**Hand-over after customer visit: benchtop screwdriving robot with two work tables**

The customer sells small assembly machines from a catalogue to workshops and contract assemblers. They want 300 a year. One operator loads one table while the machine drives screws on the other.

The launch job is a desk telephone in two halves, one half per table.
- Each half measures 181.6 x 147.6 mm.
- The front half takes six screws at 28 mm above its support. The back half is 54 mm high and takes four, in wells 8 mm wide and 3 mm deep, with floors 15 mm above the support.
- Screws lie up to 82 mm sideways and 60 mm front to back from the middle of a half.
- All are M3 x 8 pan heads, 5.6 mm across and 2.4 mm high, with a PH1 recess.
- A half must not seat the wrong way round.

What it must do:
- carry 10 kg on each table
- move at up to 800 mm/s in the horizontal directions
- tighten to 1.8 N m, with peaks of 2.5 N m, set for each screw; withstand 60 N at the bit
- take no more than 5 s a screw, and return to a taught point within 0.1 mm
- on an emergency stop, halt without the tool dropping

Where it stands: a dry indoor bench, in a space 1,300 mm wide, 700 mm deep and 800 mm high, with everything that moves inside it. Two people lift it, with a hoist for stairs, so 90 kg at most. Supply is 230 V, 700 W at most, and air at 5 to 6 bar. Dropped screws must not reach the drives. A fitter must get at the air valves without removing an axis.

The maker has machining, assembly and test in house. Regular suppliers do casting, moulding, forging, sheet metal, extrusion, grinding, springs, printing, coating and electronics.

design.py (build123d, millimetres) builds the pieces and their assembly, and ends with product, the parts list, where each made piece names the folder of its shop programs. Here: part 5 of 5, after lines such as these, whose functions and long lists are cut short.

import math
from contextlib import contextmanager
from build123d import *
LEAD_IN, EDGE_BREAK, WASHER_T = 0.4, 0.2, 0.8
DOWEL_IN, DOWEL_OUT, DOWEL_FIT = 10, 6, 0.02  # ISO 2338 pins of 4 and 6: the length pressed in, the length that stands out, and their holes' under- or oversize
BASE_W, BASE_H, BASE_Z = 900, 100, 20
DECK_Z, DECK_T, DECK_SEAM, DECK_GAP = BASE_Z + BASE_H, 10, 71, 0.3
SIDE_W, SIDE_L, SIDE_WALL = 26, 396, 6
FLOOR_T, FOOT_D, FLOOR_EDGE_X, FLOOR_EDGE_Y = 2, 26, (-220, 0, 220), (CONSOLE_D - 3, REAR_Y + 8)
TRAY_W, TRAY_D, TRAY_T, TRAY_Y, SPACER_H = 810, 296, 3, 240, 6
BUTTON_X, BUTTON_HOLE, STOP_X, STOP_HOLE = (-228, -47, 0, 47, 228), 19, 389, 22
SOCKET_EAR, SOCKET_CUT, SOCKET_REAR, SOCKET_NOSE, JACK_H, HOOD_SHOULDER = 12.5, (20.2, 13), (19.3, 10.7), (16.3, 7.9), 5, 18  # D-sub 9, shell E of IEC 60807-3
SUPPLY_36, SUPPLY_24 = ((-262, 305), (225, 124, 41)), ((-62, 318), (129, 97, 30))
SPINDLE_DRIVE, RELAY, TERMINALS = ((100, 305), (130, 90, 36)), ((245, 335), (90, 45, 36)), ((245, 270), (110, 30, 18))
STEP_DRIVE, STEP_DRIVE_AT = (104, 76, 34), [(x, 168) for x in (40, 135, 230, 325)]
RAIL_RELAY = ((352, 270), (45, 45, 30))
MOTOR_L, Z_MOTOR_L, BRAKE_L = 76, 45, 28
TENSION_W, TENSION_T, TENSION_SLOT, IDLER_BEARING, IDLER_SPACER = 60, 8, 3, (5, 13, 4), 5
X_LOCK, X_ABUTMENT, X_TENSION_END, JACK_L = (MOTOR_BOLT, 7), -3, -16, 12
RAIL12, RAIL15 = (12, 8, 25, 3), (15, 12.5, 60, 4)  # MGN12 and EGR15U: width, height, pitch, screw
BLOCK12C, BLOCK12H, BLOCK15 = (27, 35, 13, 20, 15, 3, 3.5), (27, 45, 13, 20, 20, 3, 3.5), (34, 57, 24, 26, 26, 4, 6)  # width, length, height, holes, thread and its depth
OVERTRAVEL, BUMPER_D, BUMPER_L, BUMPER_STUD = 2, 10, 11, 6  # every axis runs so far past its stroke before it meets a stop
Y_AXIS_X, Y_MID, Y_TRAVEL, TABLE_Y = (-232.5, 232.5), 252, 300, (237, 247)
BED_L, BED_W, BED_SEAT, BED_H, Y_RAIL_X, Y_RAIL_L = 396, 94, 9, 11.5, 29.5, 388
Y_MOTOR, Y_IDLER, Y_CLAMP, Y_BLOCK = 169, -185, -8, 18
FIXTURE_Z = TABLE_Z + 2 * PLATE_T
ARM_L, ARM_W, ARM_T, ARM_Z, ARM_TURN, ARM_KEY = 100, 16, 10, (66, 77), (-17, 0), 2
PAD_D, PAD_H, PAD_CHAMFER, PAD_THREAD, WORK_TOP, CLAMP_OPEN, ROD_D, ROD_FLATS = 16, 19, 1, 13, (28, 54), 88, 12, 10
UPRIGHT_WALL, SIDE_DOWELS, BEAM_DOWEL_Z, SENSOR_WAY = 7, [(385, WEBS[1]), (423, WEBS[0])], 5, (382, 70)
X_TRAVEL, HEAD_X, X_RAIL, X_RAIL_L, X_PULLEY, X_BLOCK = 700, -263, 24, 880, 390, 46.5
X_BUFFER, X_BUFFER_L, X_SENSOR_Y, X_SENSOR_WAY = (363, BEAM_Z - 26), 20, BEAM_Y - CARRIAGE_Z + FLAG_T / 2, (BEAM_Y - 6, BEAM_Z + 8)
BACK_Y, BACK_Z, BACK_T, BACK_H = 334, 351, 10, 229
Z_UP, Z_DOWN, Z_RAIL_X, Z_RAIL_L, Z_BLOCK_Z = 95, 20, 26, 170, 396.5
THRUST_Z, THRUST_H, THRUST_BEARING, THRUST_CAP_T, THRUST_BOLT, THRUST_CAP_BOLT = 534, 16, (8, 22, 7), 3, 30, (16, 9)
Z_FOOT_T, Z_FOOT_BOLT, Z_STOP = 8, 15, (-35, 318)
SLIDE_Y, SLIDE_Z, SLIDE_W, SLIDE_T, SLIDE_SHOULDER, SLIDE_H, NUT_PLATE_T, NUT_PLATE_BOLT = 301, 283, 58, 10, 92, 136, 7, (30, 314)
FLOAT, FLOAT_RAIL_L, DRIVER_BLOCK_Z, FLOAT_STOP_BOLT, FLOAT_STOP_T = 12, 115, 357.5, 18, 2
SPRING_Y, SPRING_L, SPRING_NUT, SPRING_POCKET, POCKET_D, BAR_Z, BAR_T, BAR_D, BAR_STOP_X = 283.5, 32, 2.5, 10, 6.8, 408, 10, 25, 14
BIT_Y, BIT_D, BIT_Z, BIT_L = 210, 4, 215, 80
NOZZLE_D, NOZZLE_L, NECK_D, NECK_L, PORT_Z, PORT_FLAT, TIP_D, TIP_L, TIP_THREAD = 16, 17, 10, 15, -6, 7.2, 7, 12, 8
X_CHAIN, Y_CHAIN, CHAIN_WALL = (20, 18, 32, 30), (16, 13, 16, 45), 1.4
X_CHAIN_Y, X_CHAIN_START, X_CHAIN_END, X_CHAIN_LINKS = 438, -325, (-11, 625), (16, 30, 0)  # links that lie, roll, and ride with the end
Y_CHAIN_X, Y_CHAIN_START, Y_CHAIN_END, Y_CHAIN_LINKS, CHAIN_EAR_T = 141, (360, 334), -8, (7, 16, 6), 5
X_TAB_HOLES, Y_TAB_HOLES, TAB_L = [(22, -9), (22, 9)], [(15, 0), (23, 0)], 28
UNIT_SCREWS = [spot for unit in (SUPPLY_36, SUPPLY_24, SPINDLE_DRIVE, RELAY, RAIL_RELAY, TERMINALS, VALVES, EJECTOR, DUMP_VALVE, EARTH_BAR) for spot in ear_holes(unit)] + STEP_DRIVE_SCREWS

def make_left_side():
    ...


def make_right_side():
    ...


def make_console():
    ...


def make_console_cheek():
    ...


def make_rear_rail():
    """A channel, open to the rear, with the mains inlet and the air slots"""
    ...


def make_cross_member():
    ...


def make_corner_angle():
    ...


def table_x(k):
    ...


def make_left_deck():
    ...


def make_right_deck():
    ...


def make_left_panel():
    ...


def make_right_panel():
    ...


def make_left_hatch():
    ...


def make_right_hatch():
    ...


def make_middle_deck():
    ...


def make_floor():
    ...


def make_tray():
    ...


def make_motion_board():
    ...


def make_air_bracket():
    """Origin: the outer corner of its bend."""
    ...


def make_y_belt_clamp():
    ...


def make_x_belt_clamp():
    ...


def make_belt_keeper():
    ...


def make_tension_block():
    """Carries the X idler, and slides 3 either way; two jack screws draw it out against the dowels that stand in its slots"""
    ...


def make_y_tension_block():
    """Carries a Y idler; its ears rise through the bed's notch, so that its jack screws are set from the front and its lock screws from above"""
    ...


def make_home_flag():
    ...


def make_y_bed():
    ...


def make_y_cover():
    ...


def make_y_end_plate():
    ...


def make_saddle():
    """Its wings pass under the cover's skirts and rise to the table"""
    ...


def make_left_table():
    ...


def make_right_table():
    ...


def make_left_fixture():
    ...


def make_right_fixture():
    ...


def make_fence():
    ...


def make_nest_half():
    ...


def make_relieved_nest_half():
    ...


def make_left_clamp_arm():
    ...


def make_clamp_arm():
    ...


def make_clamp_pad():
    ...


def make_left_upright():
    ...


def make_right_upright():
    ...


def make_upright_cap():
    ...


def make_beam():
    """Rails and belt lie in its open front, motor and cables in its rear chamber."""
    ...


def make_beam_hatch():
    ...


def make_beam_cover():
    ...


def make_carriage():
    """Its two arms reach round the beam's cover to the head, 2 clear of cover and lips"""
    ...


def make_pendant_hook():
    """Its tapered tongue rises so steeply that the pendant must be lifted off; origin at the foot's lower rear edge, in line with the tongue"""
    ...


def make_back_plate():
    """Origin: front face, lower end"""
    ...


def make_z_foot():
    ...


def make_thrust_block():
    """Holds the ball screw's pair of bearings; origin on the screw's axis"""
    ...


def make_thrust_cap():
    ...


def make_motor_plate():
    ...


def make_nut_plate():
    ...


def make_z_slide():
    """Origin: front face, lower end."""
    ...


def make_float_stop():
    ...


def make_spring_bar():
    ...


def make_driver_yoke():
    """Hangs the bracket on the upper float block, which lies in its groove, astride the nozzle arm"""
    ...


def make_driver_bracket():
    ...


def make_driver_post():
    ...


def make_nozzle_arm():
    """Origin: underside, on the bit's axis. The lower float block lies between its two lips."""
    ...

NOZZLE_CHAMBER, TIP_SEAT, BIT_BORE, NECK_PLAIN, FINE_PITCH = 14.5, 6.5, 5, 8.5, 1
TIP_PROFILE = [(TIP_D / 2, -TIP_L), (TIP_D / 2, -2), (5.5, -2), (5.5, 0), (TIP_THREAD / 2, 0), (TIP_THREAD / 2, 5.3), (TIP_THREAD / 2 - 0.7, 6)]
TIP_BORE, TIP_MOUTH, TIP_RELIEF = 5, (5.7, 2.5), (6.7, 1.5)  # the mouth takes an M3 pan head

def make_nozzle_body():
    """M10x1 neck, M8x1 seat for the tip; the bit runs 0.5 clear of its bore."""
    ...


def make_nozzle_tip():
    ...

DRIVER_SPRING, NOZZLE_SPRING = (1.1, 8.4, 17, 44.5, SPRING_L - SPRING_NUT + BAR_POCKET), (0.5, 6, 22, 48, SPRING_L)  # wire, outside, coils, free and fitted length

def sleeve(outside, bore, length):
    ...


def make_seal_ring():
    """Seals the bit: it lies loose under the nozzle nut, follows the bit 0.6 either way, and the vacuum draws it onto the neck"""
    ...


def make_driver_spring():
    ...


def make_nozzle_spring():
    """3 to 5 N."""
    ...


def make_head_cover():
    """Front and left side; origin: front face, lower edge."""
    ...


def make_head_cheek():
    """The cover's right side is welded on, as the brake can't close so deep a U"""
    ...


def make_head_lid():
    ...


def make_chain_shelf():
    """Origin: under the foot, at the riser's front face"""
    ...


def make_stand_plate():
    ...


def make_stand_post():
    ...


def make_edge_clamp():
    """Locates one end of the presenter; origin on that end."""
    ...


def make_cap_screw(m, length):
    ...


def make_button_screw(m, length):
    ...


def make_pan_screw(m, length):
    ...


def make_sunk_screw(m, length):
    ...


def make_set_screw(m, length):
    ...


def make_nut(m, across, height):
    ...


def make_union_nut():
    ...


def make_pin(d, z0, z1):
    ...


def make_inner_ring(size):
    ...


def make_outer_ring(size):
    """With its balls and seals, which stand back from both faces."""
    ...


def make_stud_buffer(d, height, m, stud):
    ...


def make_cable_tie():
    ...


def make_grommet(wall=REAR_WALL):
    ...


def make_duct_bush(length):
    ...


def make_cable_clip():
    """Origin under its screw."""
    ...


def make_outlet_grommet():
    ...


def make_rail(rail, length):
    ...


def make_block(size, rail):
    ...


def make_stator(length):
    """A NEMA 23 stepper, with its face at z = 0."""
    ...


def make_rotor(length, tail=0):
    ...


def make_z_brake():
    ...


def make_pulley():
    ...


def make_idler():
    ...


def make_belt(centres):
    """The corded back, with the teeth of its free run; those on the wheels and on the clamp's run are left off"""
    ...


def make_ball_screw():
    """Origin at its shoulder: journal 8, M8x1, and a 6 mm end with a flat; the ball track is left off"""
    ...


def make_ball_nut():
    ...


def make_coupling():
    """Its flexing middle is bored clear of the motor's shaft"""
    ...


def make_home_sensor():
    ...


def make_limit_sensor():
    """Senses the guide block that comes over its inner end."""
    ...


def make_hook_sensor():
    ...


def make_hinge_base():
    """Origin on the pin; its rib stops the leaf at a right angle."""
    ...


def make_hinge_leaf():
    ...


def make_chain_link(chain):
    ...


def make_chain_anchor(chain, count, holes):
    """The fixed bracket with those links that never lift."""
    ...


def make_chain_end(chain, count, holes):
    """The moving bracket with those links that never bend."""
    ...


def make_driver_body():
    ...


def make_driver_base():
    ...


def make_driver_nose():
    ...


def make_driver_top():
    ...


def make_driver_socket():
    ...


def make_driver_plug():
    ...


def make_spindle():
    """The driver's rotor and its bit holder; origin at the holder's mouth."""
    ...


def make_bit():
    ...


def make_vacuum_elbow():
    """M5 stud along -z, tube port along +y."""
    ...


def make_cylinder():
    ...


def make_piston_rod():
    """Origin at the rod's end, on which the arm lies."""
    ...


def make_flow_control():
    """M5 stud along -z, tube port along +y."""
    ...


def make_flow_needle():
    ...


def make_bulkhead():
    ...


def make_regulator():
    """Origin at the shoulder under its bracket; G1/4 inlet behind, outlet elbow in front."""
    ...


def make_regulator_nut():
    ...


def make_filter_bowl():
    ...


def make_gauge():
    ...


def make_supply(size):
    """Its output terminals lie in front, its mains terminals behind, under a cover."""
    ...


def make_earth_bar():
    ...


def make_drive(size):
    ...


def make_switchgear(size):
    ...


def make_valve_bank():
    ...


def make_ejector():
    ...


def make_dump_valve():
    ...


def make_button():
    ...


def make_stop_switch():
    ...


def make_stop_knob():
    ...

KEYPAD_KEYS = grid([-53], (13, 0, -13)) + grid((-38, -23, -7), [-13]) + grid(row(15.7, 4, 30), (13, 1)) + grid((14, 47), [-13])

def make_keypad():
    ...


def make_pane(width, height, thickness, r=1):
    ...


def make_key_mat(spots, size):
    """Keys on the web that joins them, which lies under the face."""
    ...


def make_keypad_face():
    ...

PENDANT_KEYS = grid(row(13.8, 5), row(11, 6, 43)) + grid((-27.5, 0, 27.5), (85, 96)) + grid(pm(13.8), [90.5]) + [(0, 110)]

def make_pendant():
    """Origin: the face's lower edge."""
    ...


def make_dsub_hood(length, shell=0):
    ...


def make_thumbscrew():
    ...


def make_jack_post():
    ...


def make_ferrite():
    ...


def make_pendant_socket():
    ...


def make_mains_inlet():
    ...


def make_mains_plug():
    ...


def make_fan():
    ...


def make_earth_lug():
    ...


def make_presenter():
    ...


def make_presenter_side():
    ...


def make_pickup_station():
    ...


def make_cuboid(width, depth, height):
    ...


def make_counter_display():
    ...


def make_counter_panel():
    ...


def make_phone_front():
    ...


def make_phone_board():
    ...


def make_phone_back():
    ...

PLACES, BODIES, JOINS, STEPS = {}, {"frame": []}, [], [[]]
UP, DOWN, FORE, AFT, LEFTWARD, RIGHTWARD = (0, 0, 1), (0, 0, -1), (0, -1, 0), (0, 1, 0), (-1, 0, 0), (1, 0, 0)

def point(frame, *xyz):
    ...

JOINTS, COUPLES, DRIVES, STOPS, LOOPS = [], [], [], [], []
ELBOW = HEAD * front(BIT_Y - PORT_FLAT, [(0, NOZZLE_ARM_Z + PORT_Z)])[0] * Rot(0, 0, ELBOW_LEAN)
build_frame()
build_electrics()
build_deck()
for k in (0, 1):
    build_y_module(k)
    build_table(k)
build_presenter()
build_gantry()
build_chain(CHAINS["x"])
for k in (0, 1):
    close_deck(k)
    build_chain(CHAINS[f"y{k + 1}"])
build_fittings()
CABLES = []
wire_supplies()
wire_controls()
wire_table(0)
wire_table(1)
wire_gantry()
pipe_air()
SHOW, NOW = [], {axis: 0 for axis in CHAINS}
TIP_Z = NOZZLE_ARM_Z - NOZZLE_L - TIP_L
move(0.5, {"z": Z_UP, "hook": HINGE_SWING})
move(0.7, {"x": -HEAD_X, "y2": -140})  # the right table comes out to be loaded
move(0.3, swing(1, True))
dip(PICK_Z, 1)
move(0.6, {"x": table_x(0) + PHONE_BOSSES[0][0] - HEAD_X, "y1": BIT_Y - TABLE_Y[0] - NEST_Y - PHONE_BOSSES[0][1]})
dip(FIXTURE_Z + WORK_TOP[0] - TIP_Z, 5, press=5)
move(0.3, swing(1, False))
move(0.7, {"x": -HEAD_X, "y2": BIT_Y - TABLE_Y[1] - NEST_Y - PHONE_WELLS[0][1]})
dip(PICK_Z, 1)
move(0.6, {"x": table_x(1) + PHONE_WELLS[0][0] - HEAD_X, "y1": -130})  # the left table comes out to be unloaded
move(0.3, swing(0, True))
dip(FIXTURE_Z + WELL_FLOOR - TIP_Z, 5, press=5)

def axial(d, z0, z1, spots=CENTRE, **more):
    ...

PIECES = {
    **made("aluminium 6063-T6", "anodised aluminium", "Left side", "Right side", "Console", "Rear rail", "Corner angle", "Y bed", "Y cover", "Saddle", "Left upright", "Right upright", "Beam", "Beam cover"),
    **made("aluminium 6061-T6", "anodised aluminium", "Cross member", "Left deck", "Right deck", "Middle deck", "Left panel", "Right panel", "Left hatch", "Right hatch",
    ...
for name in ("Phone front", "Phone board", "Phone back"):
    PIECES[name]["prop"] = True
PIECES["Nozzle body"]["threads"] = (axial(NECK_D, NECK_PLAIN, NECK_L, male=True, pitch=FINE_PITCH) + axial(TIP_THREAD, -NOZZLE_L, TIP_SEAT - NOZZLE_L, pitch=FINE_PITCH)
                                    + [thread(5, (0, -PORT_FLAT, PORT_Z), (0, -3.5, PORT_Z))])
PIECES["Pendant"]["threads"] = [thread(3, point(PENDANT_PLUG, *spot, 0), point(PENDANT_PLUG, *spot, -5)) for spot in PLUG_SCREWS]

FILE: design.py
PIECES["Z foot"]["threads"] = axial(5, -Z_FOOT_T, 0, [(Z_STOP[0], Z_STOP[1] - BACK_Y)])
PIECES["Clamp arm"]["threads"] = PIECES["Left clamp arm"]["threads"] = axial(6, ARM_T, 0, [(0, -ARM_L)])
PIECES["Clamp pad"]["threads"] = axial(6, PAD_H, PAD_H - PAD_THREAD)
PIECES["Spring bar"]["threads"] = axial(4, BAR_T, 0, [(BAR_STOP_X, SPRING_Y - SLIDE_Y)])
PIECES["Nozzle tip"]["threads"] = axial(TIP_THREAD, TIP_RELIEF[1], TIP_PROFILE[-1][1], male=True, pitch=FINE_PITCH)


def placed(name, piece):
    return [place * piece for place in PLACES[name]]


def seated(name, spring, lower, upper):
    return {"copy": f"{name}-1", "from": [lower, point(PLACES[name][0], 0, 0, 0)], "to": [upper, point(PLACES[name][0], 0, 0, spring[-1])]}


if __name__ == "__main__":
    assembly = Compound(children=[
        *placed("Cross member", make_cross_member()),  # Cross member
        *placed("Left side", make_left_side()),  # Left side
        *placed("Right side", make_right_side()),  # Right side
        *placed("Long duct bush", make_duct_bush(SIDE_W)),  # Long duct bush
        *placed("Console", make_console()),  # Console
        *placed("Push button", make_button()),  # Push button
        *placed("Button nut", make_nut(BUTTON_HOLE, 22, 3)),  # Button nut
        *placed("Stop switch", make_stop_switch()),  # Stop switch
        *placed("Stop knob", make_stop_knob()),  # Stop knob
        *placed("Stop nut", make_nut(STOP_HOLE, 25, 5)),  # Stop nut
        *placed("Keypad", make_keypad()),  # Keypad
        *placed("Keypad keys", make_key_mat(KEYPAD_KEYS, (12.5, 9))),  # Keypad keys
        *placed("Keypad face", make_keypad_face()),  # Keypad face
        *placed("Keypad display", make_pane(33, 18, 0.3)),  # Keypad display
        *placed("Nut M3", make_nut(3, 5.5, 2.4)),  # Nut M3
        *placed("Corner angle", make_corner_angle()),  # Corner angle
        *placed("Console cheek", make_console_cheek()),  # Console cheek
        *placed("Rear rail", make_rear_rail()),  # Rear rail
        *placed("Fan", make_fan()),  # Fan
        *placed("Mains inlet", make_mains_inlet()),  # Mains inlet
        *placed("Mains plug", make_mains_plug()),  # Mains plug
        *placed("Grommet", make_grommet()),  # Grommet
        *placed("Toothed washer", sleeve(8, 4.3, 0.5)),  # Toothed washer
        *placed("Earth lug", make_earth_lug()),  # Earth lug
        *placed("Nut M4", make_nut(4, 7, 3.2)),  # Nut M4
        *placed("Pendant socket", make_pendant_socket()),  # Pendant socket
        *placed("Jack post", make_jack_post()),  # Jack post
        *placed("Tray", make_tray()),  # Tray
        *placed("Motor supply", make_supply(SUPPLY_36[1])),  # Motor supply
        *placed("Logic supply", make_supply(SUPPLY_24[1])),  # Logic supply
        *placed("Spindle drive", make_drive(SPINDLE_DRIVE[1])),  # Spindle drive
        *placed("Safety relay", make_switchgear(RELAY[1])),  # Safety relay
        *placed("Rail relay", make_switchgear(RAIL_RELAY[1])),  # Rail relay
        *placed("Terminal block", make_switchgear(TERMINALS[1])),  # Terminal block
        *placed("Valve bank", make_valve_bank()),  # Valve bank
        *placed("Ejector", make_ejector()),  # Ejector
        *placed("Dump valve", make_dump_valve()),  # Dump valve
        *placed("Earth bar", make_earth_bar()),  # Earth bar
        *placed("Cable clip", make_cable_clip()),  # Cable clip
        *placed("Stepper drive", make_drive(STEP_DRIVE)),  # Stepper drive
        *placed("Board spacer", sleeve(6, 3.2, SPACER_H)),  # Board spacer
        *placed("Motion board", make_motion_board()),  # Motion board
        *placed("Tray spacer", sleeve(10, 3.2, SPACER_H)),  # Tray spacer
        *placed("Floor", make_floor()),  # Floor
        *placed("Foot", make_stud_buffer(FOOT_D, BASE_Z - FLOOR_T, 6, 10)),  # Foot
        *placed("Left deck", make_left_deck()),  # Left deck
        *placed("Bulkhead union", make_bulkhead()),  # Bulkhead union
        *placed("Bulkhead nut", make_nut(12, 14, 4)),  # Bulkhead nut
        *placed("Right deck", make_right_deck()),  # Right deck
        *placed("Middle deck", make_middle_deck()),  # Middle deck
        *placed("Left panel", make_left_panel()),  # Left panel
        *placed("Right panel", make_right_panel()),  # Right panel
        *placed("Left hatch", make_left_hatch()),  # Left hatch
        *placed("Right hatch", make_right_hatch()),  # Right hatch
        *placed("Deck grommet", make_grommet(DECK_T)),  # Deck grommet
        *placed("Y bed", make_y_bed()),  # Y bed
        *placed("Y rail", make_rail(RAIL12, Y_RAIL_L)),  # Y rail
        *placed("Short block", make_block(BLOCK12C, RAIL12)),  # Short block
        *placed("Stepper stator", make_stator(MOTOR_L)),  # Stepper stator
        *placed("Stepper rotor", make_rotor(MOTOR_L)),  # Stepper rotor
        *placed("Pulley", make_pulley()),  # Pulley
        *placed("Tension block", make_tension_block()),  # Tension block
        *placed("Y tension block", make_y_tension_block()),  # Y tension block
        *placed("Washer M4", sleeve(9, 4.3, WASHER_T)),  # Washer M4
        *placed("Idler spacer", sleeve(8, 5.1, IDLER_SPACER)),  # Idler spacer
        *placed("Idler", make_idler()),  # Idler
        *placed("Idler outer ring", make_outer_ring(IDLER_BEARING)),  # Idler outer ring
        *placed("Idler inner ring", make_inner_ring(IDLER_BEARING)),  # Idler inner ring
        *placed("Y belt", make_belt(Y_MOTOR - Y_IDLER)),  # Y belt
        *placed("Y belt clamp", make_y_belt_clamp()),  # Y belt clamp
        *placed("Belt keeper", make_belt_keeper()),  # Belt keeper
        *placed("Saddle", make_saddle()),  # Saddle
        *placed("Home flag", make_home_flag()),  # Home flag
        *placed("Y end plate", make_y_end_plate()),  # Y end plate
        *placed("Bumper", make_stud_buffer(BUMPER_D, BUMPER_L, 4, BUMPER_STUD)),  # Bumper
        *placed("Y cover", make_y_cover()),  # Y cover
        *placed("Home sensor", make_home_sensor()),  # Home sensor
        *placed("Y chain anchor", make_chain_anchor(Y_CHAIN, Y_CHAIN_LINKS[0] - 1, Y_TAB_HOLES)),  # Y chain anchor
        *placed("Left table", make_left_table()),  # Left table
        *placed("Dowel", make_pin(6, 0, DOWEL_IN + DOWEL_OUT)),  # Dowel
        *placed("Small dowel", make_pin(4, 0, DOWEL_IN + DOWEL_OUT)),  # Small dowel
        *placed("Fence", make_fence()),  # Fence
        *placed("Left fixture", make_left_fixture()),  # Left fixture
        *placed("Nest half", make_nest_half()),  # Nest half
        *placed("Relieved nest half", make_relieved_nest_half()),  # Relieved nest half
        *placed("Phone front", make_phone_front()),  # Phone front
        *placed("Phone board", make_phone_board()),  # Phone board
        *placed("Swing cylinder", make_cylinder()),  # Swing cylinder
        *placed("Piston rod", make_piston_rod()),  # Piston rod
        *placed("Flow control", make_flow_control()),  # Flow control
        *placed("Flow needle", make_flow_needle()),  # Flow needle
        *placed("Clamp arm", make_clamp_arm()),  # Clamp arm
        *placed("Left clamp arm", make_left_clamp_arm()),  # Left clamp arm
        *placed("Clamp stud", make_pin(6, -50, 0)),  # Clamp stud
        *placed("Thin nut M6", make_nut(6, 10, 3)),  # Thin nut M6
        *placed("Clamp pad", make_clamp_pad()),  # Clamp pad
        *placed("Y chain link", make_chain_link(Y_CHAIN)),  # Y chain link
        *placed("Y chain end", make_chain_end(Y_CHAIN, Y_CHAIN_LINKS[2], Y_TAB_HOLES)),  # Y chain end
        *placed("Right table", make_right_table()),  # Right table
        *placed("Right fixture", make_right_fixture()),  # Right fixture
        *placed("Phone back", make_phone_back()),  # Phone back
        *placed("Stand post", make_stand_post()),  # Stand post
        *placed("Stand plate", make_stand_plate()),  # Stand plate
        *placed("Presenter", make_presenter()),  # Presenter
        *placed("Presenter side", make_presenter_side()),  # Presenter side
        *placed("Pickup station", make_pickup_station()),  # Pickup station
        *placed("Screw sensor", make_cuboid(10, 10, 6)),  # Screw sensor
        *placed("Counter panel", make_counter_panel()),  # Counter panel
        *placed("Counter display", make_counter_display()),  # Counter display
        *placed("Presenter switch", make_cuboid(19, 13, 3)),  # Presenter switch
        *placed("Edge clamp", make_edge_clamp()),  # Edge clamp
        *placed("Beam", make_beam()),  # Beam
        *placed("Outlet grommet", make_outlet_grommet()),  # Outlet grommet
        *placed("X rail", make_rail(RAIL15, X_RAIL_L)),  # X rail
        *placed("X block", make_block(BLOCK15, RAIL15)),  # X block
        *placed("X belt", make_belt(2 * X_PULLEY)),  # X belt
        *placed("X belt clamp", make_x_belt_clamp()),  # X belt clamp
        *placed("Beam hatch", make_beam_hatch()),  # Beam hatch
        *placed("Carriage", make_carriage()),  # Carriage
        *placed("Left upright", make_left_upright()),  # Left upright
        *placed("X buffer", make_stud_buffer(14, X_BUFFER_L, 4, 8)),  # X buffer
        *placed("Duct bush", make_duct_bush(UPRIGHT_WALL)),  # Duct bush
        *placed("Limit sensor", make_limit_sensor()),  # Limit sensor
        *placed("Upright cap", make_upright_cap()),  # Upright cap
        *placed("Right upright", make_right_upright()),  # Right upright
        *placed("Beam cover", make_beam_cover()),  # Beam cover
        *placed("Back plate", make_back_plate()),  # Back plate
        *placed("Z rail", make_rail(RAIL12, Z_RAIL_L)),  # Z rail
        *placed("Long block", make_block(BLOCK12H, RAIL12)),  # Long block
        *placed("Z foot", make_z_foot()),  # Z foot
        *placed("Nut M5", make_nut(5, 8, 4.7)),  # Nut M5
        *placed("Z slide", make_z_slide()),  # Z slide
        *placed("Nut plate", make_nut_plate()),  # Nut plate
        *placed("Ball screw", make_ball_screw()),  # Ball screw
        *placed("Ball nut", make_ball_nut()),  # Ball nut
        *placed("Thrust block", make_thrust_block()),  # Thrust block
        *placed("Thrust outer ring", make_outer_ring(THRUST_BEARING)),  # Thrust outer ring
        *placed("Thrust inner ring", make_inner_ring(THRUST_BEARING)),  # Thrust inner ring
        *placed("Thrust cap", make_thrust_cap()),  # Thrust cap
        *placed("Locknut", make_nut(8, 13, 4)),  # Locknut
        *placed("Coupling", make_coupling()),  # Coupling
        *placed("Motor plate", make_motor_plate()),  # Motor plate
        *placed("Z stator", make_stator(Z_MOTOR_L)),  # Z stator
        *placed("Z rotor", make_rotor(Z_MOTOR_L, 20)),  # Z rotor
        *placed("Z brake", make_z_brake()),  # Z brake
        *placed("Chain shelf", make_chain_shelf()),  # Chain shelf
        *placed("Float rail", make_rail(RAIL12, FLOAT_RAIL_L)),  # Float rail
        *placed("Float stop", make_float_stop()),  # Float stop
        *placed("Nozzle arm", make_nozzle_arm()),  # Nozzle arm
        *placed("Guide pin", make_pin(4, 0, 28)),  # Guide pin
        *placed("Nozzle spring", make_nozzle_spring()),  # Nozzle spring
        *placed("Driver yoke", make_driver_yoke()),  # Driver yoke
        *placed("Thin nut M5", make_nut(5, 8, SPRING_NUT)),  # Thin nut M5
        *placed("Driver spring", make_driver_spring()),  # Driver spring
        *placed("Spring bar", make_spring_bar()),  # Spring bar
        *placed("Driver bracket", make_driver_bracket()),  # Driver bracket
        *placed("Driver post", make_driver_post()),  # Driver post
        *placed("Driver body", make_driver_body()),  # Driver body
        *placed("Spindle", make_spindle()),  # Spindle
        *placed("Driver base", make_driver_base()),  # Driver base
        *placed("Driver nose", make_driver_nose()),  # Driver nose
        *placed("Driver top", make_driver_top()),  # Driver top
        *placed("Driver socket", make_driver_socket()),  # Driver socket
        *placed("Driver plug", make_driver_plug()),  # Driver plug
        *placed("Nozzle body", make_nozzle_body()),  # Nozzle body
        *placed("Seal ring", make_seal_ring()),  # Seal ring
        *placed("Nozzle nut", make_union_nut()),  # Nozzle nut
        *placed("Bit", make_bit()),  # Bit
        *placed("Nozzle tip", make_nozzle_tip()),  # Nozzle tip
        *placed("Vacuum elbow", make_vacuum_elbow()),  # Vacuum elbow
        *placed("Head cover", make_head_cover()),  # Head cover
        *placed("Head cheek", make_head_cheek()),  # Head cheek
        *placed("Head lid", make_head_lid()),  # Head lid
        *placed("Cable tie", make_cable_tie()),  # Cable tie
        *placed("X chain anchor", make_chain_anchor(X_CHAIN, X_CHAIN_LINKS[0] - 1, X_TAB_HOLES)),  # X chain anchor
        *placed("X chain link", make_chain_link(X_CHAIN)),  # X chain link
        *placed("X chain end", make_chain_end(X_CHAIN, X_CHAIN_LINKS[2], X_TAB_HOLES)),  # X chain end
        *placed("Air bracket", make_air_bracket()),  # Air bracket
        *placed("Regulator", make_regulator()),  # Regulator
        *placed("Filter bowl", make_filter_bowl()),  # Filter bowl
        *placed("Gauge", make_gauge()),  # Gauge
        *placed("Regulator nut", make_regulator_nut()),  # Regulator nut
        *placed("Pendant hook", make_pendant_hook()),  # Pendant hook
        *placed("Hinge base", make_hinge_base()),  # Hinge base
        *placed("Hinge leaf", make_hinge_leaf()),  # Hinge leaf
        *placed("Hook sensor", make_hook_sensor()),  # Hook sensor
        *placed("Pendant", make_pendant()),  # Pendant
        *placed("Pendant keys", make_key_mat(PENDANT_KEYS, (11.5, 8.5))),  # Pendant keys
        *placed("Pendant screen", make_pane(110, 60, 0.4)),  # Pendant screen
        *placed("Pendant plug", make_dsub_hood(36)),  # Pendant plug
        *placed("Side plug", make_dsub_hood(41, JACK_H - 0.5)),  # Side plug
        *placed("Thumbscrew", make_thumbscrew()),  # Thumbscrew
        *placed("Ferrite", make_ferrite()),  # Ferrite
        *placed("Button screw M3x10", make_button_screw(3, 10)),  # Button screw M3x10
        *placed("Button screw M3x12", make_button_screw(3, 12)),  # Button screw M3x12
        *placed("Button screw M3x6", make_button_screw(3, 6)),  # Button screw M3x6
        *placed("Button screw M3x8", make_button_screw(3, 8)),  # Button screw M3x8
        *placed("Button screw M4x10", make_button_screw(4, 10)),  # Button screw M4x10
        *placed("Button screw M4x12", make_button_screw(4, 12)),  # Button screw M4x12
        *placed("Button screw M4x16", make_button_screw(4, 16)),  # Button screw M4x16
        *placed("Button screw M4x8", make_button_screw(4, 8)),  # Button screw M4x8
        *placed("Button screw M5x25", make_button_screw(5, 25)),  # Button screw M5x25
        *placed("Button screw M6x45", make_button_screw(6, 45)),  # Button screw M6x45
        *placed("Cap screw M3x10", make_cap_screw(3, 10)),  # Cap screw M3x10
        *placed("Cap screw M3x12", make_cap_screw(3, 12)),  # Cap screw M3x12
        *placed("Cap screw M3x16", make_cap_screw(3, 16)),  # Cap screw M3x16
        *placed("Cap screw M3x20", make_cap_screw(3, 20)),  # Cap screw M3x20
        *placed("Cap screw M3x30", make_cap_screw(3, 30)),  # Cap screw M3x30
        *placed("Cap screw M3x6", make_cap_screw(3, 6)),  # Cap screw M3x6
        *placed("Cap screw M3x8", make_cap_screw(3, 8)),  # Cap screw M3x8
        *placed("Cap screw M4x8", make_cap_screw(4, 8)),  # Cap screw M4x8
        *placed("Cap screw M4x12", make_cap_screw(4, 12)),  # Cap screw M4x12
        *placed("Cap screw M4x16", make_cap_screw(4, 16)),  # Cap screw M4x16
        *placed("Cap screw M4x35", make_cap_screw(4, 35)),  # Cap screw M4x35
        *placed("Cap screw M4x45", make_cap_screw(4, 45)),  # Cap screw M4x45
        *placed("Cap screw M5x12", make_cap_screw(5, 12)),  # Cap screw M5x12
        *placed("Cap screw M5x16", make_cap_screw(5, 16)),  # Cap screw M5x16
        *placed("Cap screw M5x20", make_cap_screw(5, 20)),  # Cap screw M5x20
        *placed("Cap screw M5x25", make_cap_screw(5, 25)),  # Cap screw M5x25
        *placed("Cap screw M5x35", make_cap_screw(5, 35)),  # Cap screw M5x35
        *placed("Cap screw M5x50", make_cap_screw(5, 50)),  # Cap screw M5x50
        *placed("Cap screw M6x16", make_cap_screw(6, 16)),  # Cap screw M6x16
        *placed("Pan screw M3x8", make_pan_screw(3, 8)),  # Pan screw M3x8
        *placed("Pan screw M4x10", make_pan_screw(4, 10)),  # Pan screw M4x10
        *placed("Pan screw M4x35", make_pan_screw(4, 35)),  # Pan screw M4x35
        *placed("Set screw M3x4", make_set_screw(3, 4)),  # Set screw M3x4
        *placed("Set screw M4x4", make_set_screw(4, 4)),  # Set screw M4x4
        *placed("Set screw M4x6", make_set_screw(4, 6)),  # Set screw M4x6
        *placed("Set screw M4x12", make_set_screw(4, JACK_L)),  # Set screw M4x12
        *placed("Sunk screw M4x16", make_sunk_screw(4, 16)),  # Sunk screw M4x16
        *placed("Sunk screw M5x20", make_sunk_screw(5, 20)),  # Sunk screw M5x20
        *placed("Sunk screw M5x40", make_sunk_screw(5, 40)),  # Sunk screw M5x40
        *placed("Sunk screw M5x45", make_sunk_screw(5, 45)),  # Sunk screw M5x45
    ])

    product = {
        "name": "Benchtop screwdriving robot with two tables",
        "yearly": 300,
        "pieces": PIECES,
        "bodies": BODIES,
        "joins": JOINS,
        "joints": JOINTS,
        "stops": STOPS,
        "loops": LOOPS,
        "couples": COUPLES,
        "drives": DRIVES,
        "springs": [seated("Driver spring", DRIVER_SPRING, "driver", "slide"), seated("Nozzle spring", NOZZLE_SPRING, "nozzle", "driver")],
        "tools": [{"on": "Bit-1", "at": [HEAD_X, BIT_Y, BIT_Z], "payload_kg": 0.01},
                  {"on": "Left fixture-1", "at": [table_x(0), TABLE_Y[0], FIXTURE_Z], "payload_kg": 10},
                  {"on": "Right fixture-1", "at": [table_x(1), TABLE_Y[1], FIXTURE_Z], "payload_kg": 10}],
        "carries": [{"on": ["Left fixture-1"], "newtons": 100}, {"on": ["Right fixture-1"], "newtons": 100}],
        # 230 V, 3.5 A: cord, inlet with switch, fuse and filter, to both supplies' covered terminals.
        # Earth: to a stud on the tray and one on the rear rail; from the earth bar to both sides, the console and each cross member, whose bare threads bond the deck plates.
        # 36 V, 16.7 A from the motor supply (14 A at most are drawn), through the safety relay's delayed contacts and the terminal block's fuses to:
        #   four DM556 drives (4 A rms, fused 5 A), which feed the Z, Y1, Y2 and X steppers by 4 x 0.75 mm2; Z's drive is set to its motor's 3 A;
        #   the spindle drive (10 A, fused 12 A), which feeds the screwdriver's motor and reads its encoder by one 7 mm hybrid cable.
        # 24 V, 4.5 A from the logic supply, to the safety relay's coil and the motion board, which makes 5 V and 3.3 V and has:
        #   outputs for step and direction (4), spindle start, Z brake (0.17 A), three valves (0.1 A each); feeds for fan, presenter, keypad, pendant;
        #   RS232 to keypad, pendant and spindle drive, by which each taught screw gets its torque and speed, and its result comes back;
        #   inputs for four home sensors, X's two limit sensors, the hook's sensor, five buttons, the vacuum switch, presenter ready, the spindle's pass and fail,
        #   the stepper drives' alarm, and the contacts of both relays. The rail relay watches the 36 V behind Z's fuse; its contact lies in the brake's feed.
        # The stop button's two contacts open the safety relay. Its instant contact takes the 24 V from brake, valves and dump valve (0.1 A): Z is held and the clamps go limp.
        #   The drives brake the axes in 0.2 s; after 0.5 s the relay cuts the 36 V rail. It closes again only on the reset button's second contact.
        # Air, 5 to 6 bar: regulator, dump valve, valve bank; two valves give 2 bar to the clamps through the table chains, the third full pressure to the ejector, whose vacuum goes to the nozzle.
        "cables": CABLES,
        "order": STEPS[0],
        "show": SHOW,
        "spec": {"grams": 90000, "volts": 230, "watts": 700,
                 "loads": [{"on": "Bit-1", "newtons": 60, "way": list(UP), "at": [HEAD_X, BIT_Y, BIT_Z]}, {"joint": "spindle", "newton_metres": 2.5}],
                 # The nozzle sucks: its 0.7 bar is below the room's pressure
                 "flows": [{"of": "air", "bar": 0.7, "bore": 2, "in": [HEAD_X, BIT_Y, TIP_Z + 1], "out": point(ELBOW, 0, 16, 13)}]},
    }
